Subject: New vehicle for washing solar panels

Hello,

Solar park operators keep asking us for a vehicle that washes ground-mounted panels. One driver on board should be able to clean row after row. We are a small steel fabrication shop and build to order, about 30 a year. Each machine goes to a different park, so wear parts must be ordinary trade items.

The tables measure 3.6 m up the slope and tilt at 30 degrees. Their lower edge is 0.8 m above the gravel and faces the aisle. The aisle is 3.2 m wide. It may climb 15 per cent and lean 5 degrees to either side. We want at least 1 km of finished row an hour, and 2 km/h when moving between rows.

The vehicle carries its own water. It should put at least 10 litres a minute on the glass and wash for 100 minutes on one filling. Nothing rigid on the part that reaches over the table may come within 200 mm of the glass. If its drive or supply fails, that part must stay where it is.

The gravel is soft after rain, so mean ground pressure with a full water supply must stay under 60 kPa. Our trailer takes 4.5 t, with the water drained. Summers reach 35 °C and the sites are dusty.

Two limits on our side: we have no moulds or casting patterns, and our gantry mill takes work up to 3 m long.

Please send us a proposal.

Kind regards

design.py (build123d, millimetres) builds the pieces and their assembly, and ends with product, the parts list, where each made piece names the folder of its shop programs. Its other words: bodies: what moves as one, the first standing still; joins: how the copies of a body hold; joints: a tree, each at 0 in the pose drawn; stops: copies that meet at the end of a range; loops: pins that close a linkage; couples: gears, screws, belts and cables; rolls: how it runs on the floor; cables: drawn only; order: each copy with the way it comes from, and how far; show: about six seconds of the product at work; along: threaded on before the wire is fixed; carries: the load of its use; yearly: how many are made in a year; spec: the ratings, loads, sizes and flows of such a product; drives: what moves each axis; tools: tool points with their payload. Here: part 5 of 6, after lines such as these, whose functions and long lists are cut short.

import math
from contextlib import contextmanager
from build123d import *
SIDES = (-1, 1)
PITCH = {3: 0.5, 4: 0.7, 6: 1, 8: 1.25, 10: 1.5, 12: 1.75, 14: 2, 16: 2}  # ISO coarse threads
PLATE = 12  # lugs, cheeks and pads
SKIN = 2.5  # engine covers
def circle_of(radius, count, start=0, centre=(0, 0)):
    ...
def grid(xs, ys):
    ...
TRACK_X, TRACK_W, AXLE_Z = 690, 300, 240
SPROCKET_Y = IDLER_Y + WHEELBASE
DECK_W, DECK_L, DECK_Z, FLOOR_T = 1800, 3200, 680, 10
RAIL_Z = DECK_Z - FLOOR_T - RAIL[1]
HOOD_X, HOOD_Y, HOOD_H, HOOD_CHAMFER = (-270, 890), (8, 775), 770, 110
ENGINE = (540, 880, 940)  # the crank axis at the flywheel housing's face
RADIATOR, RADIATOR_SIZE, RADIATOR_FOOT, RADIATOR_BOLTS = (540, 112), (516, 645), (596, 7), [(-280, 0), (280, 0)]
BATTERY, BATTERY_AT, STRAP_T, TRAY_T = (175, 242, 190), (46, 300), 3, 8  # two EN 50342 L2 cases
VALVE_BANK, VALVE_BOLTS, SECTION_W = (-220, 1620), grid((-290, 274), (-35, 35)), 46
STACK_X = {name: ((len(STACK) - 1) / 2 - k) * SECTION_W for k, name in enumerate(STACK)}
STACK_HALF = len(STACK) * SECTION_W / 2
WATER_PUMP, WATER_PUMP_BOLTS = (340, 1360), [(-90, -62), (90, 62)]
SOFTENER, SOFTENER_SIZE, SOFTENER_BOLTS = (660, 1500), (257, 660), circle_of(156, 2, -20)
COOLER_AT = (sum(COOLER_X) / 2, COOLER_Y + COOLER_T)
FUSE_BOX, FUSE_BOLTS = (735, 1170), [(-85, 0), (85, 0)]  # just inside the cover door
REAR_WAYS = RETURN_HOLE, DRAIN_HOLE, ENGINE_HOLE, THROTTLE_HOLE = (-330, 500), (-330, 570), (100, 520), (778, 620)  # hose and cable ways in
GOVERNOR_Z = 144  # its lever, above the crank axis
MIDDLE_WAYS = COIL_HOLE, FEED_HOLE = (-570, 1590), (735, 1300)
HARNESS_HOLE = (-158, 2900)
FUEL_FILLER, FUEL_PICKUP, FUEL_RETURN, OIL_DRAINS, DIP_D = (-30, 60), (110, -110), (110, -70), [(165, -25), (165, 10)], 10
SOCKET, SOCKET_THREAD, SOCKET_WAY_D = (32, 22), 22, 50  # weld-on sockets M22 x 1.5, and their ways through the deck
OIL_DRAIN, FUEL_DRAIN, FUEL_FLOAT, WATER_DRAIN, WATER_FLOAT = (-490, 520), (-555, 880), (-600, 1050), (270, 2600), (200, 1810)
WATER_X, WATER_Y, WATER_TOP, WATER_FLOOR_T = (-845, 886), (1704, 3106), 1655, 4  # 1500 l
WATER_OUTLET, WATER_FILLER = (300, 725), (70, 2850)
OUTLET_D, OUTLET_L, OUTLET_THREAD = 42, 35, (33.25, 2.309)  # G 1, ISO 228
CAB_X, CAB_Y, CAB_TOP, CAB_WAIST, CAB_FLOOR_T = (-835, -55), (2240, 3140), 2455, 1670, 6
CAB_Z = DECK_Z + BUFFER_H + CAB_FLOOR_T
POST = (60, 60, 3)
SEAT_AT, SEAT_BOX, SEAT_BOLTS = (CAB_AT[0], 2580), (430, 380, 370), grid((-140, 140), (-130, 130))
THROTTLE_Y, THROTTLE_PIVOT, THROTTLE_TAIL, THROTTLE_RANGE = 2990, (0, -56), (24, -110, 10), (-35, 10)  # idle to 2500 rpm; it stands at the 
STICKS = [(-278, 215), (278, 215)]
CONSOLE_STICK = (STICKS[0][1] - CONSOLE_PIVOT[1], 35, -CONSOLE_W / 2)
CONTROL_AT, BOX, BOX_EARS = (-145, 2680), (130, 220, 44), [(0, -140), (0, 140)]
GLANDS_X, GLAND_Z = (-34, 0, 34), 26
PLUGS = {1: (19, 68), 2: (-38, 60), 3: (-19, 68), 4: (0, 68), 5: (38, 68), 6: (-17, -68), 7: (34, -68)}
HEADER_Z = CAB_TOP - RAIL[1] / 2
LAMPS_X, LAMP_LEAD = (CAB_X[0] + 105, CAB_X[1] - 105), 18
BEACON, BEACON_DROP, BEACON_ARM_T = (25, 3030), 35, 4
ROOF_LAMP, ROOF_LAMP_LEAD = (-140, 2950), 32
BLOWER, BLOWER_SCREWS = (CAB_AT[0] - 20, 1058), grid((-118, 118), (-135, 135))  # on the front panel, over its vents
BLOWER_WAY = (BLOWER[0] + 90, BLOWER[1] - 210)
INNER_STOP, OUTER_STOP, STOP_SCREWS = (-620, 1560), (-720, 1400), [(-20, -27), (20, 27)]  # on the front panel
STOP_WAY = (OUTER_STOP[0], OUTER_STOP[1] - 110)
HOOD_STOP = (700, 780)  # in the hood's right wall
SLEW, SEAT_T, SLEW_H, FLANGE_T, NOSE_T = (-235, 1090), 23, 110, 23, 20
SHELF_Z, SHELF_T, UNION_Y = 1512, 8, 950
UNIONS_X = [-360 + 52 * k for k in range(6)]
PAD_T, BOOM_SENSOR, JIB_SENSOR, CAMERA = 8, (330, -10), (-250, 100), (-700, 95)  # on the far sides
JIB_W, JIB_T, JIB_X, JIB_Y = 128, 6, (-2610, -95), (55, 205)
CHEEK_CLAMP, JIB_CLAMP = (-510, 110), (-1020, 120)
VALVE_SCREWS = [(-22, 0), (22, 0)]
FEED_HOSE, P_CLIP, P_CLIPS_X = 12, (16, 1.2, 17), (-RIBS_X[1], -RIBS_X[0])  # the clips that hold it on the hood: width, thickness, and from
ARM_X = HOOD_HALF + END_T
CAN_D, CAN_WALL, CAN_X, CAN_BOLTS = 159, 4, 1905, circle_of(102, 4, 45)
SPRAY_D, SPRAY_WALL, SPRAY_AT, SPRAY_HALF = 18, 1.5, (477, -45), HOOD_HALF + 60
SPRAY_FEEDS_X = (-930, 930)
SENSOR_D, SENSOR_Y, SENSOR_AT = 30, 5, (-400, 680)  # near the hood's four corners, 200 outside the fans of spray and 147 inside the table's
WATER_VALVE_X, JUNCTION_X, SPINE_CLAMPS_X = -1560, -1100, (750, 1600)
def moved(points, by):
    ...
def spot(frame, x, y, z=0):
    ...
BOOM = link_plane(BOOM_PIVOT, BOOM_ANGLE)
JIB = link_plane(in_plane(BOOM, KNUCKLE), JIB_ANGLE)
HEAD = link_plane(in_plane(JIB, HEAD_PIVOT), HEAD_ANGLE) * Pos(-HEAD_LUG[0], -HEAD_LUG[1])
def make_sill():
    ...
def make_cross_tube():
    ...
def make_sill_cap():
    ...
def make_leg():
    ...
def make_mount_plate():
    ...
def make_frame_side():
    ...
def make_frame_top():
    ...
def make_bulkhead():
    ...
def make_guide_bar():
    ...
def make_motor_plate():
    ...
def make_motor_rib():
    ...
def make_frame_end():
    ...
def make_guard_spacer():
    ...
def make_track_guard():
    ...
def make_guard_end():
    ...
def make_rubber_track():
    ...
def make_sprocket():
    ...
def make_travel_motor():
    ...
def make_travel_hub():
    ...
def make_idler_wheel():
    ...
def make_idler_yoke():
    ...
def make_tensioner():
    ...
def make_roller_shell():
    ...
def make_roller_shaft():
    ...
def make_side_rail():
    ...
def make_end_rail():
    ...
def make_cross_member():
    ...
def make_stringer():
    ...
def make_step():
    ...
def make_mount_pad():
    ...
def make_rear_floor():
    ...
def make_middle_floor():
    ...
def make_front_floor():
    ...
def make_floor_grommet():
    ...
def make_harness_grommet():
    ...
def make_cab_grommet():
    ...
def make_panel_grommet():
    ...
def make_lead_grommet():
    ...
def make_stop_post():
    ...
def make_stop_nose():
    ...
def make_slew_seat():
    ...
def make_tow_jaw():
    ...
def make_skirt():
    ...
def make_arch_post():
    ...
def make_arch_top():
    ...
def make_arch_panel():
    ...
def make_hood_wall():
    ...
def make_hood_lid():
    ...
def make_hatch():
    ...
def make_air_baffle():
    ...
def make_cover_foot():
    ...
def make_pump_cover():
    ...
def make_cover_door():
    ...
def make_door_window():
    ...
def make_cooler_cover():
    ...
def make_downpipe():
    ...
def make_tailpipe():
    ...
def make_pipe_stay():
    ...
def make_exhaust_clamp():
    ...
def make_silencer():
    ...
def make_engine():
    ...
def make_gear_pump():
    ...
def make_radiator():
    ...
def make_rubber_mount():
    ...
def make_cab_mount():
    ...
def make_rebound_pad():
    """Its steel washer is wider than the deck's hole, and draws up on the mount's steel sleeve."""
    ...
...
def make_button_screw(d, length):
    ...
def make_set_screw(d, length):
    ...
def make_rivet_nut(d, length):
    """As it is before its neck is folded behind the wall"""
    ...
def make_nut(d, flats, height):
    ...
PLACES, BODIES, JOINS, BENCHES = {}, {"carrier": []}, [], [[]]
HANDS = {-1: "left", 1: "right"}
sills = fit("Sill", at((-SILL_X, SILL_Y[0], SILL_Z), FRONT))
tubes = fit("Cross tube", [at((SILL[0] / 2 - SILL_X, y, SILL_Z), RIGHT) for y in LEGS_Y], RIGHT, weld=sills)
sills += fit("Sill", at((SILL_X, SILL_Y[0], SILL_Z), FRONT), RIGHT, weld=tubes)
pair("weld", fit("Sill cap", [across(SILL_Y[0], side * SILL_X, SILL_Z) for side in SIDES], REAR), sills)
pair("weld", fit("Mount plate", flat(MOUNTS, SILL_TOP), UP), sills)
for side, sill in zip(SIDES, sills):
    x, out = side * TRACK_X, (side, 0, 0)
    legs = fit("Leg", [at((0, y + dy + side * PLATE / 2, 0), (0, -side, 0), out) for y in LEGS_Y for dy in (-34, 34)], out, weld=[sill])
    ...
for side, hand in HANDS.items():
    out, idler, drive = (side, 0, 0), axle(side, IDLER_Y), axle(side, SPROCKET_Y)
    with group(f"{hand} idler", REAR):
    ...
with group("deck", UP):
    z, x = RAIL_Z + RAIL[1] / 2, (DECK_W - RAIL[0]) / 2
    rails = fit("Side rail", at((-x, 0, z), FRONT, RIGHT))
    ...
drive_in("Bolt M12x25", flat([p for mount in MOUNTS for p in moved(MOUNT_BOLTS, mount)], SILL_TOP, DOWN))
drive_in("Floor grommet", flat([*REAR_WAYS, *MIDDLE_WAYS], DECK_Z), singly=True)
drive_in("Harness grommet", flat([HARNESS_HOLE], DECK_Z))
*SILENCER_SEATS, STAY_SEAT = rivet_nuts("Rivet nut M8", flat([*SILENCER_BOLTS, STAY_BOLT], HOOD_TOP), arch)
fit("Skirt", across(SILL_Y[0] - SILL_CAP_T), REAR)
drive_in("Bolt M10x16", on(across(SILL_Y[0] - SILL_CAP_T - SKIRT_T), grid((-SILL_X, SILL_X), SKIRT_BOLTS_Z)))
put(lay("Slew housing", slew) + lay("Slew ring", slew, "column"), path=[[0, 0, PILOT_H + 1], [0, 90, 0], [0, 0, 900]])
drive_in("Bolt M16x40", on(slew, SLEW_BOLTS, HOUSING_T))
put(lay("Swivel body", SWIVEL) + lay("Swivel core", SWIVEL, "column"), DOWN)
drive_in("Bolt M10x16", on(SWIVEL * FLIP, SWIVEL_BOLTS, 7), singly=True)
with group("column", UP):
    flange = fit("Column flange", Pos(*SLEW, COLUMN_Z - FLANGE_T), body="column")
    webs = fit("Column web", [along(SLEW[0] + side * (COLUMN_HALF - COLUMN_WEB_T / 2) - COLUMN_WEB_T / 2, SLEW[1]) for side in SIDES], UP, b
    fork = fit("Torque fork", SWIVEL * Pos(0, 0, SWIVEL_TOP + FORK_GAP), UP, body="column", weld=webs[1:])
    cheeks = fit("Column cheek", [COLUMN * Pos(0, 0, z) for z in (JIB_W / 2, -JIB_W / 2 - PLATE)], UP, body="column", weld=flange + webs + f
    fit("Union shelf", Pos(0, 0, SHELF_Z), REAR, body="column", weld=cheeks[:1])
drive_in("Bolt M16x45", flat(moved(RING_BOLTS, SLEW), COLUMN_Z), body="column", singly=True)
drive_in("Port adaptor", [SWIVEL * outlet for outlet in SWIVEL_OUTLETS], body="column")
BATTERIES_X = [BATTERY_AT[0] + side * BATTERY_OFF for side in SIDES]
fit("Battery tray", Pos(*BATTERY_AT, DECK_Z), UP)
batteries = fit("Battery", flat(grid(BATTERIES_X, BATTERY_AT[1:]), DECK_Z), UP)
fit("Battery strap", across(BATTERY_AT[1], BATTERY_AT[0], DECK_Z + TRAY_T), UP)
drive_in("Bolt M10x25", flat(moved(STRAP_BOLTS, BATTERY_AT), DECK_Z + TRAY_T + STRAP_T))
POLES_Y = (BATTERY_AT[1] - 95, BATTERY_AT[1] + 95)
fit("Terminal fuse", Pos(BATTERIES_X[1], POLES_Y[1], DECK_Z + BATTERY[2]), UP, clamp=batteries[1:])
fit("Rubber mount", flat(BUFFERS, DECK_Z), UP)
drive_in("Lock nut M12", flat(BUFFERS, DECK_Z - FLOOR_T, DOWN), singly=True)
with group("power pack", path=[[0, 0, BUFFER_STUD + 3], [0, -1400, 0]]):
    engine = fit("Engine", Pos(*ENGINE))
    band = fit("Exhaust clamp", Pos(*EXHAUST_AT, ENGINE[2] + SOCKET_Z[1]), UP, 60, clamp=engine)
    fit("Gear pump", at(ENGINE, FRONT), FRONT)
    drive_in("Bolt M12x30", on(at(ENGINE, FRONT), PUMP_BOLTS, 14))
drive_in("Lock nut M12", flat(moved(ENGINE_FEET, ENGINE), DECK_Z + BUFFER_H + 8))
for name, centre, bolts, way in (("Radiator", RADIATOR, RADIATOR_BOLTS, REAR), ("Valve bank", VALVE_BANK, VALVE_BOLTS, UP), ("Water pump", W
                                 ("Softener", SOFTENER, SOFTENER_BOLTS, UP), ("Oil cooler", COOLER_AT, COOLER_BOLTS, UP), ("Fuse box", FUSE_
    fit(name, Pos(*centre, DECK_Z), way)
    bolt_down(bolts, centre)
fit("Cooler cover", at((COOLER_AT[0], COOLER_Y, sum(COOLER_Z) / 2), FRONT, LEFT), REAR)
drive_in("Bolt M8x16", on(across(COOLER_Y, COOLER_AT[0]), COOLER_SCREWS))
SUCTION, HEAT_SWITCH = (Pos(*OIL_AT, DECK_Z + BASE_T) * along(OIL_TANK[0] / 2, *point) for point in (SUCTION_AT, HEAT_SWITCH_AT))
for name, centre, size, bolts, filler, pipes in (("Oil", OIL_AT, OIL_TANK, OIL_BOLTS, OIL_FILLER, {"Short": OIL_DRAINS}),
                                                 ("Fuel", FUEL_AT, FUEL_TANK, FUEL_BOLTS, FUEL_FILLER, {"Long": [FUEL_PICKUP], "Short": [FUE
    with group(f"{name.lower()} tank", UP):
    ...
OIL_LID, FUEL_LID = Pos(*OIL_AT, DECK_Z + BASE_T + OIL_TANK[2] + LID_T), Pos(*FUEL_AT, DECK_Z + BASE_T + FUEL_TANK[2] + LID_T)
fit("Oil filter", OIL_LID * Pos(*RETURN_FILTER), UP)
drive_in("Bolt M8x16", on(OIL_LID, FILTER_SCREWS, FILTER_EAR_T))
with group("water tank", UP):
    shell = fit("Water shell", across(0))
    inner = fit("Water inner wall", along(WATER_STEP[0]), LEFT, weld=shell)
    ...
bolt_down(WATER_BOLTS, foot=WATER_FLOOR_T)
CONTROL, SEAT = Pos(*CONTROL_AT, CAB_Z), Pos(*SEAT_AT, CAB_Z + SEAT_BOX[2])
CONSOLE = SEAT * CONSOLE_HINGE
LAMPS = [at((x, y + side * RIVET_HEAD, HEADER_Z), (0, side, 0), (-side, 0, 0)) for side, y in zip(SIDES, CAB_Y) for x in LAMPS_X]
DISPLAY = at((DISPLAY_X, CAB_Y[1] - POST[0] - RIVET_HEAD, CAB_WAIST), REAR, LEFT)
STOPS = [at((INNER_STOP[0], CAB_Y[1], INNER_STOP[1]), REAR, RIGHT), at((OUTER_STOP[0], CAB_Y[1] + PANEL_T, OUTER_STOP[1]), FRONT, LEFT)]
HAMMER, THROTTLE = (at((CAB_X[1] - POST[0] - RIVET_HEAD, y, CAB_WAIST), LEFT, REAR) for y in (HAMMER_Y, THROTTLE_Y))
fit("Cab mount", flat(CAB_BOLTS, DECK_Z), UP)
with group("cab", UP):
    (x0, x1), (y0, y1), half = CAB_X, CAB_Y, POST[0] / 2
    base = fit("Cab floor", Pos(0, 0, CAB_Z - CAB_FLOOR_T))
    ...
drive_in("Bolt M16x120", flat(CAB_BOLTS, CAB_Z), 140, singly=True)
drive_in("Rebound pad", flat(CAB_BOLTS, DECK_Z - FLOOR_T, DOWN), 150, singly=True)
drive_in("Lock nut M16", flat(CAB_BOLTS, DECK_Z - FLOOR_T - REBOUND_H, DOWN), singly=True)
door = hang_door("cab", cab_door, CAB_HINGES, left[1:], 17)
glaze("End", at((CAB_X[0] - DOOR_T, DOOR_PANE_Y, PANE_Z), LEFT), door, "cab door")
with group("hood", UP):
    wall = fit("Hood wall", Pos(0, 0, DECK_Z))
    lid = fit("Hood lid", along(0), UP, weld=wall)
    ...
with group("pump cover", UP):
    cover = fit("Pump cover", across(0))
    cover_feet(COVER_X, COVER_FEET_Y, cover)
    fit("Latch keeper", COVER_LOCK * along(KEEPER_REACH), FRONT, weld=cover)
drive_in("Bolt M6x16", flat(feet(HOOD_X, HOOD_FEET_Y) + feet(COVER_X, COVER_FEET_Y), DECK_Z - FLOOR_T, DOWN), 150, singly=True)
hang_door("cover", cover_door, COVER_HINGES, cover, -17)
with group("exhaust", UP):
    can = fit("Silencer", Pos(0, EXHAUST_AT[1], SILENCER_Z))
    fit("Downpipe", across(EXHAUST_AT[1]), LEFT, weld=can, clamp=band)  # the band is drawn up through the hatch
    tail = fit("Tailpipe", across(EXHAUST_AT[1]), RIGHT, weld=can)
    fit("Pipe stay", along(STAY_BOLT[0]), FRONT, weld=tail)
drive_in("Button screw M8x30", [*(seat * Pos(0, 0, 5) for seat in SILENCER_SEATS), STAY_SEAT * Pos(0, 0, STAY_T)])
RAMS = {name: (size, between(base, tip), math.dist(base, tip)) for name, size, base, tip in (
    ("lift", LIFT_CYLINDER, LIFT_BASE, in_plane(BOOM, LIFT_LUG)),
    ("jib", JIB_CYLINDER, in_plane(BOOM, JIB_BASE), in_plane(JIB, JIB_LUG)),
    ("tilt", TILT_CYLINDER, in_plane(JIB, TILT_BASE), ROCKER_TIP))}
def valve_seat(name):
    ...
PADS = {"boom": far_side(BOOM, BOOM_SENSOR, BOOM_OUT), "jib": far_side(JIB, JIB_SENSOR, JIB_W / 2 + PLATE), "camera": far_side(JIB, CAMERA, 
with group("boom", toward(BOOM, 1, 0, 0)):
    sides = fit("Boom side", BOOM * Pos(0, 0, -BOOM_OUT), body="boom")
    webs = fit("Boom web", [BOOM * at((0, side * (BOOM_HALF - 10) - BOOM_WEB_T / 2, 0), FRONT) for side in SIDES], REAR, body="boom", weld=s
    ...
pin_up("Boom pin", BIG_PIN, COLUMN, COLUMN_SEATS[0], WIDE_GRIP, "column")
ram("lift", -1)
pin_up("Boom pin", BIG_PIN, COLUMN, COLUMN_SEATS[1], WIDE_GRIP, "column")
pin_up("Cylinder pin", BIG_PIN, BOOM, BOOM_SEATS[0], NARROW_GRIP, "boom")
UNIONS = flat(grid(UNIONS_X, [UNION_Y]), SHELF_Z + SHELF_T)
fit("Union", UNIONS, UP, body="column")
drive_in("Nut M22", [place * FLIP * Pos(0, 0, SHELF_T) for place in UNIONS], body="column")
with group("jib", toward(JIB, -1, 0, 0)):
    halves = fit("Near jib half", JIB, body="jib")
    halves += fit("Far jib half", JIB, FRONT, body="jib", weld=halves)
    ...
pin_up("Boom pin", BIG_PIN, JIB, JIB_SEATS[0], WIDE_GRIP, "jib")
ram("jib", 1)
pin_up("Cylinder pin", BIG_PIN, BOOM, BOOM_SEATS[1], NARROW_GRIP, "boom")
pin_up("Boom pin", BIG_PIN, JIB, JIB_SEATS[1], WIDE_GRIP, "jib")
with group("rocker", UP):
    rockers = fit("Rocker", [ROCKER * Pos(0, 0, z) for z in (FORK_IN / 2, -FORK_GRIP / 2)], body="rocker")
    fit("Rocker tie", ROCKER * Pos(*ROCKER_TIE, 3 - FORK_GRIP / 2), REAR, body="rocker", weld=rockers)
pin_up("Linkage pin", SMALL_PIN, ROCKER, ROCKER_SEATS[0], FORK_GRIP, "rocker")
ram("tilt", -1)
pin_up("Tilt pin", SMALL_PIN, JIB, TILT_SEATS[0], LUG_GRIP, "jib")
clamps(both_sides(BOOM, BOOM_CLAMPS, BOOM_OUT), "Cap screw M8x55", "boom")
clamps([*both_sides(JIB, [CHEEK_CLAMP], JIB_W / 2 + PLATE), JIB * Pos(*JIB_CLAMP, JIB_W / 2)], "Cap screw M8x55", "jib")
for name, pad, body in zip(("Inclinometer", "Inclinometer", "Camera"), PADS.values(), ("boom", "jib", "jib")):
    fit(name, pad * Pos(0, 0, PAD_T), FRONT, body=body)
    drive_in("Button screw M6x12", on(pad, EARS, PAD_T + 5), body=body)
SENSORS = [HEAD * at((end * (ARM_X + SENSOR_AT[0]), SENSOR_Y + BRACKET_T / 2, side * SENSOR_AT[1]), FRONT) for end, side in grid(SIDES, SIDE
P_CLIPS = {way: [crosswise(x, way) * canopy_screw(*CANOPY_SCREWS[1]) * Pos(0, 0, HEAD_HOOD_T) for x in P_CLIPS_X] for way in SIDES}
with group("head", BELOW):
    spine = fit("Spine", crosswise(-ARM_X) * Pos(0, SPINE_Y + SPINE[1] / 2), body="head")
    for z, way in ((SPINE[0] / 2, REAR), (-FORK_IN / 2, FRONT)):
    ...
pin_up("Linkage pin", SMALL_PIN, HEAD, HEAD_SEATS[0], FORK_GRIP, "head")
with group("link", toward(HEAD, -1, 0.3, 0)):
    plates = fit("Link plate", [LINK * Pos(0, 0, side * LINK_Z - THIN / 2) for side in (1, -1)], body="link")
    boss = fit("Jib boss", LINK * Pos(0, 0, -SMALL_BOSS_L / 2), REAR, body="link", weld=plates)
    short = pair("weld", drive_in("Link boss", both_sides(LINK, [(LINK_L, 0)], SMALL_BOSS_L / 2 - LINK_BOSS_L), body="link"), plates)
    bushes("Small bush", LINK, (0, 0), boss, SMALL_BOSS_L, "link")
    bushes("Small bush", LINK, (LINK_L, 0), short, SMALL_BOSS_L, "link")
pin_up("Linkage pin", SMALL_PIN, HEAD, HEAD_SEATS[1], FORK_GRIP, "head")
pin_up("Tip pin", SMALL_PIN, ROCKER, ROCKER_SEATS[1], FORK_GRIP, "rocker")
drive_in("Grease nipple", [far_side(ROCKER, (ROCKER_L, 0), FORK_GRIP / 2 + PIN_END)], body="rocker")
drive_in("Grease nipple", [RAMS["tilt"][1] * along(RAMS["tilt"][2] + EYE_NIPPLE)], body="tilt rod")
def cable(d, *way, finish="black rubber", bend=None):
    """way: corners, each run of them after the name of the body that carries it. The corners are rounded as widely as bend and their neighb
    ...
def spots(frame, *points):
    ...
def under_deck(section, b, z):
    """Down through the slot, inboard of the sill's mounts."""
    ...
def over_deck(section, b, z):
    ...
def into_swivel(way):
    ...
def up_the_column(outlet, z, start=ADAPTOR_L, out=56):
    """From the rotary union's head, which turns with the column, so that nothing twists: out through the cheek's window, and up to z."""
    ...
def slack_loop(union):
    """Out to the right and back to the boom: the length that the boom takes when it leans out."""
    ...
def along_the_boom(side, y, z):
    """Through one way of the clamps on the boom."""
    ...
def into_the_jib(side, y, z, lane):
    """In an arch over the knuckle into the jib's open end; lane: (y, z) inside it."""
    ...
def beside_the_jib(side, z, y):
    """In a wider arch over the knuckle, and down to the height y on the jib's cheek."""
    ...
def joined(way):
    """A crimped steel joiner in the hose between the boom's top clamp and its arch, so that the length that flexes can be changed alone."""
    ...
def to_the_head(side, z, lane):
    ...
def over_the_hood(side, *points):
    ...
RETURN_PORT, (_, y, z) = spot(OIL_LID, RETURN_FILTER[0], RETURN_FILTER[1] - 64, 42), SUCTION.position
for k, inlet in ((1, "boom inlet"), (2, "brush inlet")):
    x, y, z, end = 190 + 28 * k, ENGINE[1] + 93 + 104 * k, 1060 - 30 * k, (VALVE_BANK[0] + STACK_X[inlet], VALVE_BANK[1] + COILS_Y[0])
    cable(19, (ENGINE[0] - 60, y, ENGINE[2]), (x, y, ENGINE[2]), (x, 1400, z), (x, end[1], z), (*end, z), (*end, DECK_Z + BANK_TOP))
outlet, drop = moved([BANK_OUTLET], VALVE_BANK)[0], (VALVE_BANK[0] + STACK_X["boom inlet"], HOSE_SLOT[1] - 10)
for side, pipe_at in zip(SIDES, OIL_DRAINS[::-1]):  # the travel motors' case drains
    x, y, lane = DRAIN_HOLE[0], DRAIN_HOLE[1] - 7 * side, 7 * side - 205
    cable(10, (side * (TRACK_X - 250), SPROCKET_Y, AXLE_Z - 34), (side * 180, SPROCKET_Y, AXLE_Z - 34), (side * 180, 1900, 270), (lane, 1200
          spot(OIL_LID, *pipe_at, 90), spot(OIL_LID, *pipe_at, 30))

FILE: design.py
for b in (0, 1):
    z = 940 + 35 * b
    cable(HOSE, *over_deck("slew", b, z), (-500 - 40 * b, SLEW[1] + 235, z), (-500 - 40 * b, SLEW[1] + 235, DECK_Z + SEAT_T + 112))
    for side, hand in HANDS.items():
        y = SPROCKET_Y + 56 * b - 28
        cable(HOSE, *under_deck(f"{hand} track", b, 335 - 30 * b), (side * (250 - 25 * b), 1800, 335 - 30 * b), (side * (250 - 25 * b), y, AXLE_Z), (side * (TRACK_X - 262), y, AXLE_Z))
    *_, (_, y, z) = line = over_deck("water", b, 950)
    cable(HOSE, *line, (430 + 45 * b, y, z), (430 + 45 * b, WATER_PUMP[1] + 15, z), (430 + 45 * b, WATER_PUMP[1] + 15, DECK_Z + 157))
    for section in ("jib", "brush", "tilt", "lift"):
        cable(HOSE, *under_deck(section, b, SWIVEL_Z + SWIVEL_INLETS[section, b][1]), *into_swivel((section, b)))
    for lane in range(b, len(UNIONS), 2):
        cable(HOSE, *up_the_column(SWIVEL_OUTLETS[lane], 1120), (UNIONS_X[lane], UNION_Y, 1390), spot(UNIONS[lane], 0, 0, -45))
    valve = 56 * b - 28
    cable(HOSE, *up_the_column(SWIVEL_OUTLETS[6 + b], 1100 - 20 * b), (24 * b - 60, UNION_Y + 10, 1420 - 20 * b), (140 + 25 * b, 1010, 1780),
          "lift barrel", *spots(valve_seat("lift"), (valve, -190 - 25 * b, 15), (valve, -52, 15)), bend=110)
    cable(HOSE, "column", *spots(UNIONS[b], (0, 0, 95), (0, 0, 200 + 22 * b)), (-630 + 22 * b, UNION_Y, 1680 + 22 * b), (-630 + 22 * b, UNION_Y, 1900 - 22 * b),
          "jib barrel", *spots(valve_seat("jib"), (-340 - 22 * b, -85 - 22 * b, 70), (valve, -108 - 22 * b, 15), (valve, -52, 15)), bend=110)
    z = 12 + 22 * b
    way, out = 34 * b - 17, JIB_W / 2 + 12
    cable(HOSE, *slack_loop(4 + b), *joined(beside_the_jib(1, z, CHEEK_CLAMP[1] + way)),
          *spots(JIB, *[(CHEEK_CLAMP[0] + dx, CHEEK_CLAMP[1] + way, out + PLATE) for dx in (150, -400)], *[(JIB_CLAMP[0] + dx, JIB_CLAMP[1] + way, out) for dx in (40, -200)]),
          "tilt barrel", *spots(valve_seat("tilt"), (-valve, 205 - way, 36), (-valve, 85, 36), (-valve, 46, 15)), bend=80)
    cable(HOSE, *slack_loop(2 + b), *joined(into_the_jib(1, 17, z, (118 + 24 * b, 11))), *to_the_head(1, z, (118 + 24 * b, 11)),
          *spots(HEAD, (130, 510, 105 + z), (520, 560 + z, 100), (660, 531.5 + z, 17), (1900, 531.5 + z, 17), (2123 + z, 570 + z, 17), (2141 + z, 20 - 40 * b, 0), (CAN_X + 184, 20 - 40 * b, 0)), bend=110)
for name, (size, frame, _) in RAMS.items():
    for valve, elbow in ((-48, 111), (48, size[3] - 81)):
        cable(12, f"{name} barrel", *spots(frame, (0.6 * size[3] + valve, 0, size[2] / 2 + 20), (elbow, 0, size[2] / 2 + 20)), finish="zinc steel")

# Water: tank, stop cock, strainer and pump, softener, rotary union, twin valve on the spine, and from each of its coils two feeds to one spray bar.
# The leading bar sprays: 12 l/min at 3 bar. Hoses, softener and 2.5 m of lift take 2 bar more, so the pump's regulator stands at 5.
SOFTENER_TOP, x = DECK_Z + SOFTENER_SIZE[1], VALVE_BANK[0] + STACK_X["brush inlet"]
cable(32, (WATER_OUTLET[0], WATER_Y[0] - OUTLET_L - 64, WATER_OUTLET[1]), (WATER_OUTLET[0], WATER_PUMP[1] + 120, WATER_OUTLET[1]))
cable(19, (WATER_PUMP[0] - 40, WATER_PUMP[1], DECK_Z + 225), (WATER_PUMP[0] - 40, WATER_PUMP[1], SOFTENER_TOP + 80), (*SOFTENER, SOFTENER_TOP + 80), (*SOFTENER, SOFTENER_TOP))
cable(HOSE, (SOFTENER[0], SOFTENER[1] - 40, SOFTENER_TOP - 25), (SOFTENER[0], 1320, SOFTENER_TOP - 25), (150, drop[1], 1055), (x, drop[1], 1055),
      (x, drop[1], SWIVEL_Z + SWIVEL_INLETS["water"][1]), *into_swivel("water"))
cable(HOSE, *up_the_column(SWIVEL_OUTLETS[8], 1220), (-165, 1240, 1620), (-400, 1240, 1800), *into_the_jib(-1, 17, 12, (118, -11)), *to_the_head(-1, 12, (118, -11)),
      *spots(HEAD, (-330, 560, -125), (-600, 545, -42), (-1280, 545, -42), (-1400, 554, 0), (WATER_VALVE_X + 55, 555, 0)), bend=80)
for side in SIDES:
    clipped = [spot(clip, -side * dx, P_CLIP[2], P_CLIP[1] + FEED_HOSE / 2) for clip in P_CLIPS[-side] for dx in (-70, 70)]
    runs = over_the_hood(side, (-1380, 48, 22), (-1000, 38, 30)), [*over_the_hood(side, (-1640, 52, 24), (-1420, 34, 20)), *clipped, *over_the_hood(side, (800, 30, 12))]
    for tail, feed, run in zip((12, -12), SPRAY_FEEDS_X, runs):
        x = WATER_VALVE_X + 26 * side + tail
        cable(FEED_HOSE, "head", *spots(HEAD, (x, 555, side * 40), (x, 545, side * 130)), *over_the_hood(side, (x, 68, 24)), *run, *over_the_hood(side, (feed, 16, 26)),
              *spots(HEAD, (feed, 60, side * SPRAY_AT[0]), (feed, SPRAY_AT[1] + 40, side * SPRAY_AT[0])), bend=90)

# Fuel and coolant
for k, pipe_at in enumerate((FUEL_PICKUP, FUEL_RETURN)):
    cable(10, spot(FUEL_LID, *pipe_at, 30), spot(FUEL_LID, *pipe_at, 80), (-400, 790 + 20 * k, 1452), (-345 + 20 * k, 715, 900 + 20 * k), (215 - 14 * k, 715, 900 + 20 * k), (240 - 14 * k, 830 + 14 * k, 1170),
          (720 + 16 * k, 830 + 14 * k, 1170), (720 + 16 * k, 680, 1100), (720 + 16 * k, 600, 1100))
cable(32, (570, RADIATOR[1] + 36, 1295), (570, ENGINE[1] - 595, 1295))
cable(28, (636, RADIATOR[1] + 36, 722), (636, 255, 735), (636, 275, ENGINE[2] - 89))

# Rails:
#   24 V from two 12 V 60 Ah batteries, over a 250 A fuse on the post and the master switch: starter 200 A, glow plugs 20 A, and on 10 A fuses behind the main
#     relay the cooler's fan, 5 A, and the cab's blower, 4 A, each with its thermostat. The 45 A alternator feeds the batteries' side of the master switch, so
#     that opening it dumps no load. Minus returns through the engine block; every other cable carries its own.
#   24 V 13 A over a 15 A fuse and the main relay to the control board (J1). The relay holds itself, 0.1 A, through the key switch and the three stop buttons
#     in series; once dropped it pulls in only when the key is turned to start. That cuts every coil and the fuel solenoid: the spools centre, the track
#     brakes set and the holding valves lock the boom.
#   24 V 6.4 A over 7.5 A to the spools' coils, through a high-side switch on the board whose current is read back. It is driven through the seat and console
#     switches, so it opens without the processor when the driver gets up; the processor opens it when the sticks are centred, or a current or a signal is wrong.
#   5 V 0.5 A from the board's converter: processor, bus and joysticks.
# Loads and inputs, each on a plug of its own size, and behind a blade fuse of its own on the board:
#   J2  7.5 A  the A and B coils of the eight valve sections and the coil for fast travel, 0.8 A each, one MOSFET a coil; two 12-core cables to the plug rail
#   J3  2 A    boom, over the 4 A slip ring, and from its three sockets: the camera's own lead with the video pair; the CAN bus to the inclinometers of boom and
#              jib; the bus and the two water valve coils, 0.4 A, to the junction box, which has the head's inclinometer and reads the four gap sensors.
#              With these angles and the slew's encoder the controller keeps the head off the carrier
#   J4  2 A    engine: fuel solenoid 0.5 A, start and glow relays, oil pressure, coolant temperature, charge; the floats for water and fuel, the oil tank's heat switch
#   J5  2 A    display: CAN bus and video
#   J6         both joysticks, three axes and a centre contact each, and the seat and console switches
#   J7  7.5 A  five work lamps and the beacon, 4.2 A
# The water, fuel, start and glow outputs limit their own current, and shut off when hot. The engine's speed is set by hand, through a push-pull cable to its governor.
POLE_Z, FUSE_Z, GAP_Z = DECK_Z + BATTERY[2] + 18, DECK_Z + 60, RAIL_Z - PLATE


def to_fuse_box(lane):
    """Along the floor, from beside the engine to the rear face of the box."""
    x, y, z = 228 + 13 * lane, 935 - 13 * lane, DECK_Z + 8
    return [(x, 760, z), (x, y, z), (FUSE_BOX[0] - 50 + 25 * lane, y, z), (FUSE_BOX[0] - 50 + 25 * lane, 1060, FUSE_Z), (FUSE_BOX[0] - 50 + 25 * lane, FUSE_BOX[1] - 50, FUSE_Z)]


cable(10, (BATTERIES_X[0], POLES_Y[0], POLE_Z), *[(x, POLES_Y[0], POLE_Z + 45) for x in BATTERIES_X], (BATTERIES_X[1], POLES_Y[0], POLE_Z))
cable(10, (BATTERIES_X[0], POLES_Y[1], POLE_Z), (BATTERIES_X[0], POLES_Y[1], 970), (300, 450, 970), (ENGINE[0] - 130, 450, 970))
cable(10, (BATTERIES_X[1], POLES_Y[1] + 46, POLE_Z - 4), (BATTERIES_X[1], 500, POLE_Z - 4), (241, 540, DECK_Z + 8), *to_fuse_box(1), finish="red rubber")
cable(10, (ENGINE[0] - 210, 610, 920), (254, 590, 920), (254, 590, DECK_Z + 8), *to_fuse_box(2), finish="red rubber")
cable(7, (ENGINE[0] - 240, 300, 1090), (250, 300, 1090), (270, 640, 940), (267, 690, DECK_Z + 80), (267, 800, DECK_Z + 80), (267, 850, DECK_Z + 8), *to_fuse_box(3)[1:], finish="red rubber")
cable(6, (HOOD_X[1] - 45, *HOOD_STOP), (818, *HOOD_STOP), (818, 850, HOOD_STOP[1]), (FUSE_BOX[0] + 58, 1060, FUSE_Z), (FUSE_BOX[0] + 58, FUSE_BOX[1] - 50, FUSE_Z), finish="red rubber")
cable(7, (ENGINE[0] + 150, ENGINE[1], ENGINE[2]), (ENGINE[0] + 150, 980, ENGINE[2]), (FUSE_BOX[0] + 40, 1050, FUSE_Z), (FUSE_BOX[0] + 40, FUSE_BOX[1] - 50, FUSE_Z))
cable(7, (COOLER_AT[0] + 55, 255, 910), (-290, 255, 910), (-290, 615, 720), (-150, 615, DECK_Z + 8), (228, 615, DECK_Z + 8), *to_fuse_box(0))


def from_board(plug, gland, dx=0, dz=0, out=60):
    """From a plug of the board out through one of the glands at its end."""
    x, y = PLUGS[plug]
    end = math.copysign(1, y)
    return spots(CONTROL, (x + dx / 2, y, GLAND_Z - 4), *[(GLANDS_X[gland] + dx, end * (BOX[1] / 2 + far), GLAND_Z + dz) for far in (-14, out)])


def down_from_cab(plug, gland, dx, dz=0, level=GAP_Z):
    *inside, (x, _, z) = from_board(plug, gland, dx, dz)
    return [*inside, (x, HARNESS_HOLE[1] - 12 + 1.5 * dz, z), (x, HARNESS_HOLE[1] - 12 + 1.5 * dz, level)]


for b in (0, 1):
    x, y, z = -170 + 10 * b, VALVE_BANK[1] + 5 - 10 * b, DECK_Z + 129
    cable(9, *down_from_cab(2, 0, 10 * b - 5), (x, 1640 - 20 * b, GAP_Z), (COIL_HOLE[0], COIL_HOLE[1] + 8 - 16 * b, GAP_Z), (COIL_HOLE[0], COIL_HOLE[1] + 8 - 16 * b, z),
          (-510, y, z), (VALVE_BANK[0] - STACK_HALF, y, z))
cable(9, *down_from_cab(3, 1, -5), (60, 2300, GAP_Z), (60, SLEW[1], GAP_Z), (SLEW[0] + 110, SLEW[1], GAP_Z))
cable(9, *up_the_column(SWIVEL_PLUGS["head"], 1250, 5, 85), (-145, 1225, 1640), (-380, 1225, 1830),
      *into_the_jib(-1, -17, 12, (142, -11)), *to_the_head(-1, 30, (142, -11)), *spots(HEAD, (-330, 590, -120), (-600, 575, -20), (-900, 552, 0), (JUNCTION_X + 55, 552, 0)), bend=45)
cable(6, *up_the_column(SWIVEL_PLUGS["inclinometers"], 1250, 5, 65), (-150, 1205, 1560), "boom", *spots(PADS["boom"], (-120, -34, 40), (-30, -34, 21)), bend=45)
cable(6, "boom", *spots(PADS["boom"], (30, -34, 21), (120, -34, 30)), *beside_the_jib(-1, 34, JIB_SENSOR[1] + 20), spot(PADS["jib"], 30, -34, 21), bend=45)
z = -JIB_W / 2 - PLATE - 34
cable(6, *up_the_column(SWIVEL_PLUGS["camera"], 1250, 5, 125), (-190, 1265, 1600), (-420, 1265, 1790), *along_the_boom(-1, 17, 34), spot(BOOM, 1600, 10, z),
      "jib", *spots(JIB, (70, 260, z - 8), (-130, CHEEK_CLAMP[1] - 17, z), (CHEEK_CLAMP[0] - 50, CHEEK_CLAMP[1] - 17, z)), *spots(PADS["camera"], (75, -37, 33), (30, -37, 33)), bend=45)
cable(8, *down_from_cab(4, 1, 5), (ENGINE_HOLE[0], 2300, GAP_Z), (*ENGINE_HOLE, GAP_Z), (*ENGINE_HOLE, 1060), (ENGINE[0] - 130, ENGINE_HOLE[1], 1060))
for dz, run in ((7, [(WATER_FLOAT[0], 2400), WATER_FLOAT]), (-7, [(-250, 2300), (FUEL_FLOAT[0], 1800), FUEL_FLOAT])):
    cable(4, *down_from_cab(4, 1, 1, dz, GAP_Z + 8), *[(*point, GAP_Z + 8) for point in run], (*run[-1], DECK_Z - SOCKET[1] - 28))
x, y, z = ENGINE_HOLE[0] - 12, ENGINE_HOLE[1], HEAT_SWITCH.position.Z
cable(4, *down_from_cab(4, 0, 0, 7, GAP_Z + 8), (x, 2300, GAP_Z + 8), (x, y, GAP_Z + 8), (x, y, z), *spots(HEAT_SWITCH, (0, 0, 260), (0, 0, SOCKET[1] + 28)))

tail, riser = spot(THROTTLE, *THROTTLE_TAIL), (HARNESS_HOLE[0] + 18, HARNESS_HOLE[1] + 31)
cable(8, tail, (*tail[:2], 1200), (*riser, 900), (*riser, GAP_Z), (THROTTLE_HOLE[0], 2700, GAP_Z), (*THROTTLE_HOLE, GAP_Z), (*THROTTLE_HOLE, ENGINE[2] + GOVERNOR_Z), bend=100)


def to_the_cab(side):
    """From the front face of the fuse box, under the deck and up through the cab's floor."""
    x, y = FEED_HOLE[0] + 9 * side, HARNESS_HOLE[1] + 22
    return [(x, FUSE_BOX[1] + 50, FUSE_Z), (x, FEED_HOLE[1], FUSE_Z), (x, FEED_HOLE[1], GAP_Z), (x, 2650 + 12 * side, GAP_Z), (HARNESS_HOLE[0] + 10 * side, y, GAP_Z), (HARNESS_HOLE[0] + 10 * side, y, 830)]


def to_stop(k, dx):
    return spots(STOPS[k], (dx, -110, 13.5), (dx, -56, 13.5))


cable(8, *to_the_cab(1), (-116, 2870, 830), *from_board(1, 2, -5)[::-1], finish="red rubber")
cable(6, *to_the_cab(0), (BLOWER_WAY[0], 3060, BLOWER_WAY[1]), (BLOWER_WAY[0], CAB_Y[1] + 32, BLOWER_WAY[1]), (BLOWER_WAY[0], CAB_Y[1] + 32, BLOWER[1] - 150), finish="red rubber")
cable(6, *to_the_cab(-1), (-300, 3090, 800), (STOP_WAY[0] + 4, 3105, 800), (STOP_WAY[0] + 4, 3105, STOP_WAY[1]), *to_stop(1, -4), finish="red rubber")
cable(6, *to_stop(1, 4)[::-1], (STOP_WAY[0] - 4, 3075, STOP_WAY[1]), (INNER_STOP[0] - 4, 3100, STOP_WAY[1] + 60), *to_stop(0, -4), finish="red rubber")
cable(6, *to_stop(0, 4)[::-1], (-290, 3100, 1450), *spots(DISPLAY, (40, 70, 78), (40, -35, 78)), finish="red rubber")  # to the key switch
cable(7, *from_board(5, 2, 5), (-106, 2900, 850), (-190, 3100, 850), (-190, 3100, 1520), *spots(DISPLAY, (-40, 70, 78), (-40, -35, 78)))
x, _, z = CONSOLE_STICK
cable(6, *from_board(6, 0, out=205), (-650, 2365, CAB_Z + GLAND_Z), spot(CONSOLE, -45, -500, z), spot(CONSOLE, -45, -110, z), "console", *spots(CONSOLE, (90, -75, z), (x, -75, z), (x, 19, z)))
cable(6, *from_board(6, 1), (SEAT_AT[0] + STICKS[1][0], 2510, 900), *spots(SEAT, (*STICKS[1], 190), (*STICKS[1], 324)))
for k, (dx, dz) in enumerate([(0, 0), *circle_of(6, 5)]):
    x, y, z = CAB_X[1] - POST[0] - 14 + dx, CAB_Y[0] + POST[0] + 36 + dz, HEADER_Z + LAMP_LEAD
    riser = [*from_board(7, 2, dx, dz), (x, y, CAB_Z + GLAND_Z + dz), (x, y, z)]
    if k == 4:
        cable(5, *riser, (x, BEACON[1], HEADER_Z), (BEACON[0] - 58, BEACON[1], HEADER_Z))
    elif k == 5:
        cable(5, *riser[:-1], (x, y, z - 30), *[(ROOF_LAMP[0], ROOF_LAMP[1] - ROOF_LAMP_LEAD, top) for top in (z - 30, CAB_TOP + SKIN - 14)])
    else:
        lamp = spots(LAMPS[k], (0, LAMP_LEAD, -POST[0] - 30), (0, LAMP_LEAD, 55), (0, -28, 55))
        cable(5, *riser[:-1], *([] if k == 1 else riser[-1:]), *([(x, CAB_Y[1] - POST[0] - 70, z)] if k == 2 else []), *lamp)
cable(6, "head", *spots(HEAD, (JUNCTION_X - 55, 556, 8), (-1300, 575, 20), (-1480, 595, 0), (WATER_VALVE_X + 44, 595, 0)))
for (end, side), sensor in zip(grid(SIDES, SIDES), SENSORS):
    x, out = end * (ARM_X + SENSOR_AT[0]), end * (ARM_X + 5)  # along the spine, down the end sheet and out on the bracket
    run = [(JUNCTION_X + 25 * end, 560, 20), (JUNCTION_X + 25 * end, 560, 70), (JUNCTION_X + 200 * end, 533, 60), (out - 70 * end, 533, 66), (out, 480, 90), (out, 400, 110),
           (out, 13, 400), (out, 13, 640), (x + 130 * end, 13, SENSOR_AT[1]), (x + 62 * end, 85, SENSOR_AT[1])]
    cable(6, "head", *[spot(HEAD, a, b, side * c) for a, b, c in run], *spots(sensor, (0, 0, 76), (0, 0, 40)))


def copies_of(name, piece):
    return [place * piece for place in PLACES[name]]


if __name__ == "__main__":
    assembly = Compound(children=[
        *copies_of("Sill", make_sill()),  # Sill
        *copies_of("Cross tube", make_cross_tube()),  # Cross tube
        *copies_of("Sill cap", make_sill_cap()),  # Sill cap
        *copies_of("Mount plate", make_mount_plate()),  # Mount plate
        *copies_of("Leg", make_leg()),  # Leg
        *copies_of("Frame side", make_frame_side()),  # Frame side
        *copies_of("Frame top", make_frame_top()),  # Frame top
        *copies_of("Bulkhead", make_bulkhead()),  # Bulkhead
        *copies_of("Guide bar", make_guide_bar()),  # Guide bar
        *copies_of("Frame end", make_frame_end()),  # Frame end
        *copies_of("Motor plate", make_motor_plate()),  # Motor plate
        *copies_of("Motor rib", make_motor_rib()),  # Motor rib
        *copies_of("Guard spacer", make_guard_spacer()),  # Guard spacer
        *copies_of("Idler yoke", make_idler_yoke()),  # Idler yoke
        *copies_of("Idler wheel", make_idler_wheel()),  # Idler wheel
        *copies_of("Tensioner", make_tensioner()),  # Tensioner
        *copies_of("Bolt M12x25", make_bolt(12, 25)),  # Bolt M12x25
        *copies_of("Roller shaft", make_roller_shaft()),  # Roller shaft
        *copies_of("Roller shell", make_roller_shell()),  # Roller shell
        *copies_of("Bolt M16x40", make_bolt(16, 40)),  # Bolt M16x40
        *copies_of("Travel motor", make_travel_motor()),  # Travel motor
        *copies_of("Travel hub", make_travel_hub()),  # Travel hub
        *copies_of("Bolt M14x35", make_bolt(14, 35)),  # Bolt M14x35
        *copies_of("Sprocket", make_sprocket()),  # Sprocket
        *copies_of("Cap screw M14x45", make_cap_screw(14, 45)),  # Cap screw M14x45
        *copies_of("Rubber track", make_rubber_track()),  # Rubber track
        *copies_of("Track guard", make_track_guard()),  # Track guard
        *copies_of("Guard end", make_guard_end()),  # Guard end
        *copies_of("Side rail", make_side_rail()),  # Side rail
        *copies_of("Cross member", make_cross_member()),  # Cross member
        *copies_of("Stringer", make_stringer()),  # Stringer
        *copies_of("Middle floor", make_middle_floor()),  # Middle floor
        *copies_of("Slew seat", make_slew_seat()),  # Slew seat
        *copies_of("Stop post", make_stop_post()),  # Stop post
        *copies_of("End rail", make_end_rail()),  # End rail
        *copies_of("Step", make_step()),  # Step
        *copies_of("Mount pad", make_mount_pad()),  # Mount pad
        *copies_of("Tow jaw", make_tow_jaw()),  # Tow jaw
        *copies_of("Rear floor", make_rear_floor()),  # Rear floor
        *copies_of("Front floor", make_front_floor()),  # Front floor
        *copies_of("Stop nose", make_stop_nose()),  # Stop nose
        *copies_of("Arch post", make_arch_post()),  # Arch post
        *copies_of("Arch top", make_arch_top()),  # Arch top
        *copies_of("Arch panel", make_arch_panel()),  # Arch panel
        *copies_of("Floor grommet", make_floor_grommet()),  # Floor grommet
        *copies_of("Harness grommet", make_harness_grommet()),  # Harness grommet
        *copies_of("Rivet nut M8", make_rivet_nut(8, 20.5)),  # Rivet nut M8
        *copies_of("Skirt", make_skirt()),  # Skirt
        *copies_of("Bolt M10x16", make_bolt(10, 16)),  # Bolt M10x16
        *copies_of("Slew housing", make_slew_housing()),  # Slew housing
        *copies_of("Slew ring", make_slew_ring()),  # Slew ring
        *copies_of("Swivel body", make_swivel_body()),  # Swivel body
        *copies_of("Swivel core", make_swivel_core()),  # Swivel core
        *copies_of("Port adaptor", make_port_adaptor()),  # Port adaptor
        *copies_of("Column flange", make_column_flange()),  # Column flange
        *copies_of("Column web", make_column_web()),  # Column web
        *copies_of("Torque fork", make_torque_fork()),  # Torque fork
        *copies_of("Column cheek", make_column_cheek()),  # Column cheek
        *copies_of("Union shelf", make_union_shelf()),  # Union shelf
        *copies_of("Bolt M16x45", make_bolt(16, 45)),  # Bolt M16x45
        *copies_of("Battery tray", make_battery_tray()),  # Battery tray
        *copies_of("Battery", make_battery()),  # Battery
        *copies_of("Battery strap", make_battery_strap()),  # Battery strap
        *copies_of("Bolt M10x25", make_bolt(10, 25)),  # Bolt M10x25
        *copies_of("Terminal fuse", make_terminal_fuse()),  # Terminal fuse
        *copies_of("Rubber mount", make_rubber_mount()),  # Rubber mount
        *copies_of("Lock nut M12", make_nut(12, 18, 14.4)),  # Lock nut M12
        *copies_of("Engine", make_engine()),  # Engine
        *copies_of("Gear pump", make_gear_pump()),  # Gear pump
        *copies_of("Bolt M12x30", make_bolt(12, 30)),  # Bolt M12x30
        *copies_of("Radiator", make_radiator()),  # Radiator
        *copies_of("Bolt M10x20", make_bolt(10, 20)),  # Bolt M10x20
        *copies_of("Valve bank", make_valve_bank()),  # Valve bank
        *copies_of("Water pump", make_water_pump()),  # Water pump
        *copies_of("Softener", make_softener()),  # Softener
        *copies_of("Oil cooler", make_oil_cooler()),  # Oil cooler
        *copies_of("Fuse box", make_fuse_box()),  # Fuse box
        *copies_of("Cooler cover", make_cooler_cover()),  # Cooler cover
        *copies_of("Bolt M8x16", make_bolt(8, 16)),  # Bolt M8x16
        *copies_of("Oil tank base", make_oil_tank_base()),  # Oil tank base
        *copies_of("Oil service wall", make_oil_service_wall()),  # Oil service wall
        *copies_of("Oil tank wall", make_oil_tank_wall()),  # Oil tank wall
        *copies_of("Oil baffle", make_oil_baffle()),  # Oil baffle
        *copies_of("Hand hole ring", make_hand_hole_ring()),  # Hand hole ring
        *copies_of("Oil tank lid", make_oil_tank_lid()),  # Oil tank lid
        *copies_of("Filler", make_filler()),  # Filler
        *copies_of("Short dip pipe", make_short_dip_pipe()),  # Short dip pipe
        *copies_of("Tank socket", make_tank_socket()),  # Tank socket
        *copies_of("Sight glass", make_sight_glass()),  # Sight glass
        *copies_of("Drain plug", make_drain_plug()),  # Drain plug
        *copies_of("Hand hole gasket", make_hand_hole_gasket()),  # Hand hole gasket
        *copies_of("Hand hole cover", make_hand_hole_cover()),  # Hand hole cover
        *copies_of("Fuel tank base", make_fuel_tank_base()),  # Fuel tank base
        *copies_of("Fuel tank wall", make_fuel_tank_wall()),  # Fuel tank wall
        *copies_of("Fuel tank lid", make_fuel_tank_lid()),  # Fuel tank lid
        *copies_of("Long dip pipe", make_long_dip_pipe()),  # Long dip pipe
        *copies_of("Float switch", make_float_switch()),  # Float switch
        *copies_of("Long float switch", make_long_float_switch()),  # Long float switch
        *copies_of("Heat switch", make_heat_switch()),  # Heat switch
        *copies_of("Suction socket", make_suction_socket()),  # Suction socket
        *copies_of("Suction strainer", make_suction_strainer()),  # Suction strainer
        *copies_of("Oil filter", make_oil_filter()),  # Oil filter
        *copies_of("Water shell", make_water_shell()),  # Water shell
        *copies_of("Water inner wall", make_water_inner_wall()),  # Water inner wall
        *copies_of("Water step wall", make_water_step_wall()),  # Water step wall
        *copies_of("Water wing", make_water_wing()),  # Water wing
        *copies_of("Baffle", make_baffle()),  # Baffle
        *copies_of("Water rear wall", make_water_rear_wall()),  # Water rear wall
        *copies_of("Water front wall", make_water_front_wall()),  # Water front wall
        *copies_of("Long tie", make_long_tie()),  # Long tie
        *copies_of("Wall stiffener", make_wall_stiffener()),  # Wall stiffener
        *copies_of("Eave stiffener", make_eave_stiffener()),  # Eave stiffener
        *copies_of("Water floor", make_water_floor()),  # Water floor
        *copies_of("Outlet socket", make_outlet_socket()),  # Outlet socket
        *copies_of("Lifting eye", make_lifting_eye()),  # Lifting eye
        *copies_of("Manhole ring", make_manhole_ring()),  # Manhole ring
        *copies_of("Manhole gasket", make_manhole_gasket()),  # Manhole gasket
        *copies_of("Manhole cover", make_manhole_cover()),  # Manhole cover
        *copies_of("Stop cock", make_stop_cock()),  # Stop cock
        *copies_of("Cab mount", make_cab_mount()),  # Cab mount
        *copies_of("Cab floor", make_cab_floor()),  # Cab floor
        *copies_of("Seat box", make_seat_box()),  # Seat box
        *copies_of("Seat box end", make_seat_box_end()),  # Seat box end
        *copies_of("Cab post", make_cab_post()),  # Cab post
        *copies_of("Rear waist rail", make_rear_waist_rail()),  # Rear waist rail
        *copies_of("Dash rail", make_dash_rail()),  # Dash rail
        *copies_of("Side waist rail", make_side_waist_rail()),  # Side waist rail
        *copies_of("End header", make_end_header()),  # End header
        *copies_of("Beacon header", make_beacon_header()),  # Beacon header
        *copies_of("Side header", make_side_header()),  # Side header
        *copies_of("Latch keeper", make_latch_keeper()),  # Latch keeper
        *copies_of("Grab rail", make_grab_rail()),  # Grab rail
        *copies_of("Rear panel", make_rear_panel()),  # Rear panel
        *copies_of("Front panel", make_front_panel()),  # Front panel
        *copies_of("Side panel", make_side_panel()),  # Side panel
        *copies_of("Roof", make_roof()),  # Roof
        *copies_of("Cab grommet", make_cab_grommet()),  # Cab grommet
        *copies_of("Panel grommet", make_panel_grommet()),  # Panel grommet
        *copies_of("Lead grommet", make_lead_grommet()),  # Lead grommet
        *copies_of("Long rivet nut M6", make_rivet_nut(6, 18)),  # Long rivet nut M6
        *copies_of("Escape hammer", make_escape_hammer()),  # Escape hammer
        *copies_of("Throttle base", make_throttle_base()),  # Throttle base
        *copies_of("Throttle lever", make_throttle_lever()),  # Throttle lever
        *copies_of("Button screw M6x25", make_button_screw(6, 25)),  # Button screw M6x25
        *copies_of("Blower", make_blower()),  # Blower
        *copies_of("Button screw M6x12", make_button_screw(6, 12)),  # Button screw M6x12
        *copies_of("Roof lamp", make_roof_lamp()),  # Roof lamp
        *copies_of("Control box", make_control_box()),  # Control box
        *copies_of("Control board", make_control_board()),  # Control board
        *copies_of("Cap screw M3x8", make_cap_screw(3, 8)),  # Cap screw M3x8
        *copies_of("Control lid", make_control_lid()),  # Control lid
        *copies_of("Cap screw M4x12", make_cap_screw(4, 12)),  # Cap screw M4x12
        *copies_of("Seat", make_seat()),  # Seat
        *copies_of("Console", make_console()),  # Console
        *copies_of("Joystick", make_joystick()),  # Joystick
        *copies_of("Display", make_display()),  # Display
        *copies_of("Stop base", make_stop_base()),  # Stop base
        *copies_of("Lock nut M4", make_nut(4, 7, 5)),  # Lock nut M4
        *copies_of("Stop lid", make_stop_lid()),  # Stop lid
        *copies_of("Stop button", make_stop_button()),  # Stop button
        *copies_of("End gasket", make_end_gasket()),  # End gasket
        *copies_of("End pane", make_end_pane()),  # End pane
        *copies_of("Side gasket", make_side_gasket()),  # Side gasket
        *copies_of("Side pane", make_side_pane()),  # Side pane
        *copies_of("Work lamp", make_work_lamp()),  # Work lamp
        *copies_of("Beacon arm", make_beacon_arm()),  # Beacon arm
        *copies_of("Beacon", make_beacon()),  # Beacon
        *copies_of("Bolt M16x120", make_bolt(16, 120)),  # Bolt M16x120
        *copies_of("Rebound pad", make_rebound_pad()),  # Rebound pad
        *copies_of("Lock nut M16", make_nut(16, 24, 19.6)),  # Lock nut M16
        *copies_of("Cab door", make_cab_door()),  # Cab door
        *copies_of("Door stile", make_door_stile()),  # Door stile
        *copies_of("Slam case", make_slam_case()),  # Slam case
        *copies_of("Slam bolt", make_slam_bolt()),  # Slam bolt
        *copies_of("Hinge post", make_hinge_post()),  # Hinge post
        *copies_of("Hinge leaf", make_hinge_leaf()),  # Hinge leaf
        *copies_of("Hood wall", make_hood_wall()),  # Hood wall
        *copies_of("Hood lid", make_hood_lid()),  # Hood lid
        *copies_of("Cover foot", make_cover_foot()),  # Cover foot
        *copies_of("Air baffle", make_air_baffle()),  # Air baffle
        *copies_of("Hood stop", make_hood_stop()),  # Hood stop
        *copies_of("Nut M22", make_nut(22, 27, 6)),  # Nut M22
        *copies_of("Rivet nut M6", make_rivet_nut(6, 15.5)),  # Rivet nut M6
        *copies_of("Hatch", make_hatch()),  # Hatch
        *copies_of("Button screw M6x20", make_button_screw(6, 20)),  # Button screw M6x20
        *copies_of("Pump cover", make_pump_cover()),  # Pump cover
        *copies_of("Bolt M6x16", make_bolt(6, 16)),  # Bolt M6x16
        *copies_of("Cover door", make_cover_door()),  # Cover door
        *copies_of("Door window", make_door_window()),  # Door window
        *copies_of("Latch housing", make_latch_housing()),  # Latch housing
        *copies_of("Latch handle", make_latch_handle()),  # Latch handle
        *copies_of("Latch tongue", make_latch_tongue()),  # Latch tongue
        *copies_of("Silencer", make_silencer()),  # Silencer
        *copies_of("Downpipe", make_downpipe()),  # Downpipe
        *copies_of("Tailpipe", make_tailpipe()),  # Tailpipe
        *copies_of("Pipe stay", make_pipe_stay()),  # Pipe stay
        *copies_of("Exhaust clamp", make_exhaust_clamp()),  # Exhaust clamp
        *copies_of("Button screw M8x30", make_button_screw(8, 30)),  # Button screw M8x30
        *copies_of("Boom side", make_boom_side()),  # Boom side
        *copies_of("Boom web", make_boom_web()),  # Boom web
        *copies_of("Boom cap", make_boom_cap()),  # Boom cap
        *copies_of("Boom boss", make_boom_boss()),  # Boom boss
        *copies_of("Boom hoop", make_boom_hoop()),  # Boom hoop
        *copies_of("Sensor pad", make_sensor_pad()),  # Sensor pad
        *copies_of("Big bush", make_big_bush()),  # Big bush
        *copies_of("Boom pin", make_boom_pin()),  # Boom pin
        *copies_of("Grease nipple", make_grease_nipple()),  # Grease nipple
        *copies_of("Lift barrel", make_lift_barrel()),  # Lift barrel
        *copies_of("Lift rod", make_lift_rod()),  # Lift rod
        *copies_of("Holding valve", make_holding_valve()),  # Holding valve
        *copies_of("Cap screw M6x40", make_cap_screw(6, 40)),  # Cap screw M6x40
        *copies_of("Cylinder pin", make_cylinder_pin()),  # Cylinder pin
        *copies_of("Union", make_union()),  # Union
        *copies_of("Near jib half", make_near_jib_half()),  # Near jib half
        *copies_of("Far jib half", make_far_jib_half()),  # Far jib half
        *copies_of("Jib cap", make_jib_cap()),  # Jib cap
        *copies_of("Jib doubler", make_jib_doubler()),  # Jib doubler
        *copies_of("Jib cheek", make_jib_cheek()),  # Jib cheek
        *copies_of("Tilt lug", make_tilt_lug()),  # Tilt lug
        *copies_of("Jib boss", make_jib_boss()),  # Jib boss
        *copies_of("Small bush", make_small_bush()),  # Small bush
        *copies_of("Jib barrel", make_jib_barrel()),  # Jib barrel
        *copies_of("Jib rod", make_jib_rod()),  # Jib rod
        *copies_of("Rocker", make_rocker()),  # Rocker
        *copies_of("Rocker tie", make_rocker_tie()),  # Rocker tie
        *copies_of("Linkage pin", make_linkage_pin()),  # Linkage pin
        *copies_of("Tilt barrel", make_tilt_barrel()),  # Tilt barrel
        *copies_of("Tilt rod", make_tilt_rod()),  # Tilt rod

        *copies_of("Tilt pin", make_tilt_pin()),  # Tilt pin
        *copies_of("Tip pin", make_tip_pin()),  # Tip pin
        *copies_of("Hose clamp", make_hose_clamp()),  # Hose clamp
        *copies_of("Cap screw M8x55", make_cap_screw(8, 55)),  # Cap screw M8x55
        *copies_of("Inclinometer", make_inclinometer()),  # Inclinometer
        *copies_of("Camera", make_camera()),  # Camera
        *copies_of("Spine", make_spine()),  # Spine
        *copies_of("Spine pad", make_spine_pad()),  # Spine pad
        *copies_of("Rib", make_rib()),  # Rib
        *copies_of("End sheet", make_end_sheet()),  # End sheet
        *copies_of("Bearing arm", make_bearing_arm()),  # Bearing arm
        *copies_of("Arm rib", make_arm_rib()),  # Arm rib
        *copies_of("Sensor bracket", make_sensor_bracket()),  # Sensor bracket
        *copies_of("Motor arm", make_motor_arm()),  # Motor arm
        *copies_of("Hood panel", make_hood_panel()),  # Hood panel
        *copies_of("Spray bar", make_spray_bar()),  # Spray bar
        *copies_of("Nozzle", make_nozzle()),  # Nozzle
        *copies_of("Feed saddle", make_feed_saddle()),  # Feed saddle
        *copies_of("Bar clip", make_bar_clip()),  # Bar clip
        *copies_of("P clip", make_p_clip()),  # P clip
        *copies_of("Bar cap", make_bar_cap()),  # Bar cap
        *copies_of("Head cheek", make_head_cheek()),  # Head cheek
        *copies_of("Core tube", make_core_tube()),  # Core tube
        *copies_of("Stub shaft", make_stub_shaft()),  # Stub shaft
        *copies_of("Stub disc", make_stub_disc()),  # Stub disc
        *copies_of("Drive hub", make_drive_hub()),  # Drive hub
        *copies_of("Hub plug", make_hub_plug()),  # Hub plug
        *copies_of("Hub seal", make_hub_seal()),  # Hub seal
        *copies_of("Hub disc", make_hub_disc()),  # Hub disc
        *copies_of("Core ring", make_core_ring()),  # Core ring
        *copies_of("Core key", make_core_key()),  # Core key
        *copies_of("Bristle module", make_bristle_module()),  # Bristle module
        *copies_of("Core cap", make_core_cap()),  # Core cap
        *copies_of("Bearing housing", make_bearing_housing()),  # Bearing housing
        *copies_of("Bearing ring", make_bearing_ring()),  # Bearing ring
        *copies_of("Stub washer", make_stub_washer()),  # Stub washer
        *copies_of("Stainless bolt M12x25", make_bolt(12, 25)),  # Stainless bolt M12x25
        *copies_of("Set screw M8x8", make_set_screw(8, 8)),  # Set screw M8x8
        *copies_of("Bolt M14x30", make_bolt(14, 30)),  # Bolt M14x30
        *copies_of("Can tube", make_can_tube()),  # Can tube
        *copies_of("Can floor", make_can_floor()),  # Can floor
        *copies_of("Can flange", make_can_flange()),  # Can flange
        *copies_of("Lantern tube", make_lantern_tube()),  # Lantern tube
        *copies_of("Lantern end", make_lantern_end()),  # Lantern end
        *copies_of("Drive shaft", make_drive_shaft()),  # Drive shaft
        *copies_of("Shaft key", make_shaft_key()),  # Shaft key
        *copies_of("Coupling", make_coupling()),  # Coupling
        *copies_of("Drive bearing housing", make_drive_bearing_housing()),  # Drive bearing housing
        *copies_of("Drive bearing ring", make_drive_bearing_ring()),  # Drive bearing ring
        *copies_of("Brush motor", make_brush_motor()),  # Brush motor
        *copies_of("Motor shaft", make_motor_shaft()),  # Motor shaft
        *copies_of("Cap screw M12x30", make_cap_screw(12, 30)),  # Cap screw M12x30
        *copies_of("Gap sensor", make_gap_sensor()),  # Gap sensor
        *copies_of("Nut M30", make_nut(30, 36, 5)),  # Nut M30
        *copies_of("Sensor shroud", make_sensor_shroud()),  # Sensor shroud
        *copies_of("Water valve", make_water_valve()),  # Water valve
        *copies_of("Junction box", make_junction_box()),  # Junction box
        *copies_of("Bolt M8x30", make_bolt(8, 30)),  # Bolt M8x30
        *copies_of("Cap screw M8x70", make_cap_screw(8, 70)),  # Cap screw M8x70
        *copies_of("Link plate", make_link_plate()),  # Link plate
        *copies_of("Link boss", make_link_boss()),  # Link boss
    ])

GREY, YELLOW, BLACK, CHASSIS = "#39424b paint", "#f0c419 paint", "#1d1e20 paint", "#2b3036 paint"
S355, S235 = "structural steel S355", "mild steel S235"


def made(material, finish, *names):
    return {name: {"folder": name.lower().replace(" ", "_"), "material": material, "finish": finish} for name in names}


def unit(sold_as, material, **parts):
    """A bought unit; each of its parts is (finish, grams) or (finish, grams, threads)."""
    return {name.replace("_", " "): {"bought": sold_as, "material": material, "finish": part[0], "grams": part[1], **({"threads": part[2]} if part[2:] else {})}
            for name, part in parts.items()}


def thread(d, a, b, male=False, pitch=None):
    return [{"male": male, "d": d, "pitch": pitch or PITCH[d], "from": list(a), "to": list(b)}]


def tapped(d, points, z0, z1, male=False, pitch=None):
    return [t for x, y in points for t in thread(d, (x, y, z0), (x, y, z1), male, pitch)]


def cylinder_unit(name, size, barrel_grams, *rod_part):
    inside, rod, tube, gland, _, stroke, d, _, _ = size
    return unit(f"hydraulic cylinder {inside}/{rod} x {stroke}, with stop tube, bushed eyes for {d} mm pins, 180 bar", "steel",
                **{f"{name}_barrel": (GREY, barrel_grams, tapped(6, moved(VALVE_SCREWS, (0.6 * gland, 0)), tube / 2 + 12, tube / 2)), f"{name}_rod": ("chrome", *rod_part)})


AXIS = [(0, 0)]
PLUG_THREAD = tapped(SOCKET_THREAD, AXIS, 0, -14, True, 1.5)


def grub_threads(grubs, z):
    return [t for x, y in grubs for t in thread(8, (0.92 * x, 0.92 * y, z), (0.72 * x, 0.72 * y, z))]


STANDARDS = {"Bolt": "ISO4017 {}", "Stainless bolt": "ISO4017 {} A2", "Cap screw": "ISO4762 {}", "Button screw": "ISO7380 {}", "Set screw": "ISO4026 {} A2"}
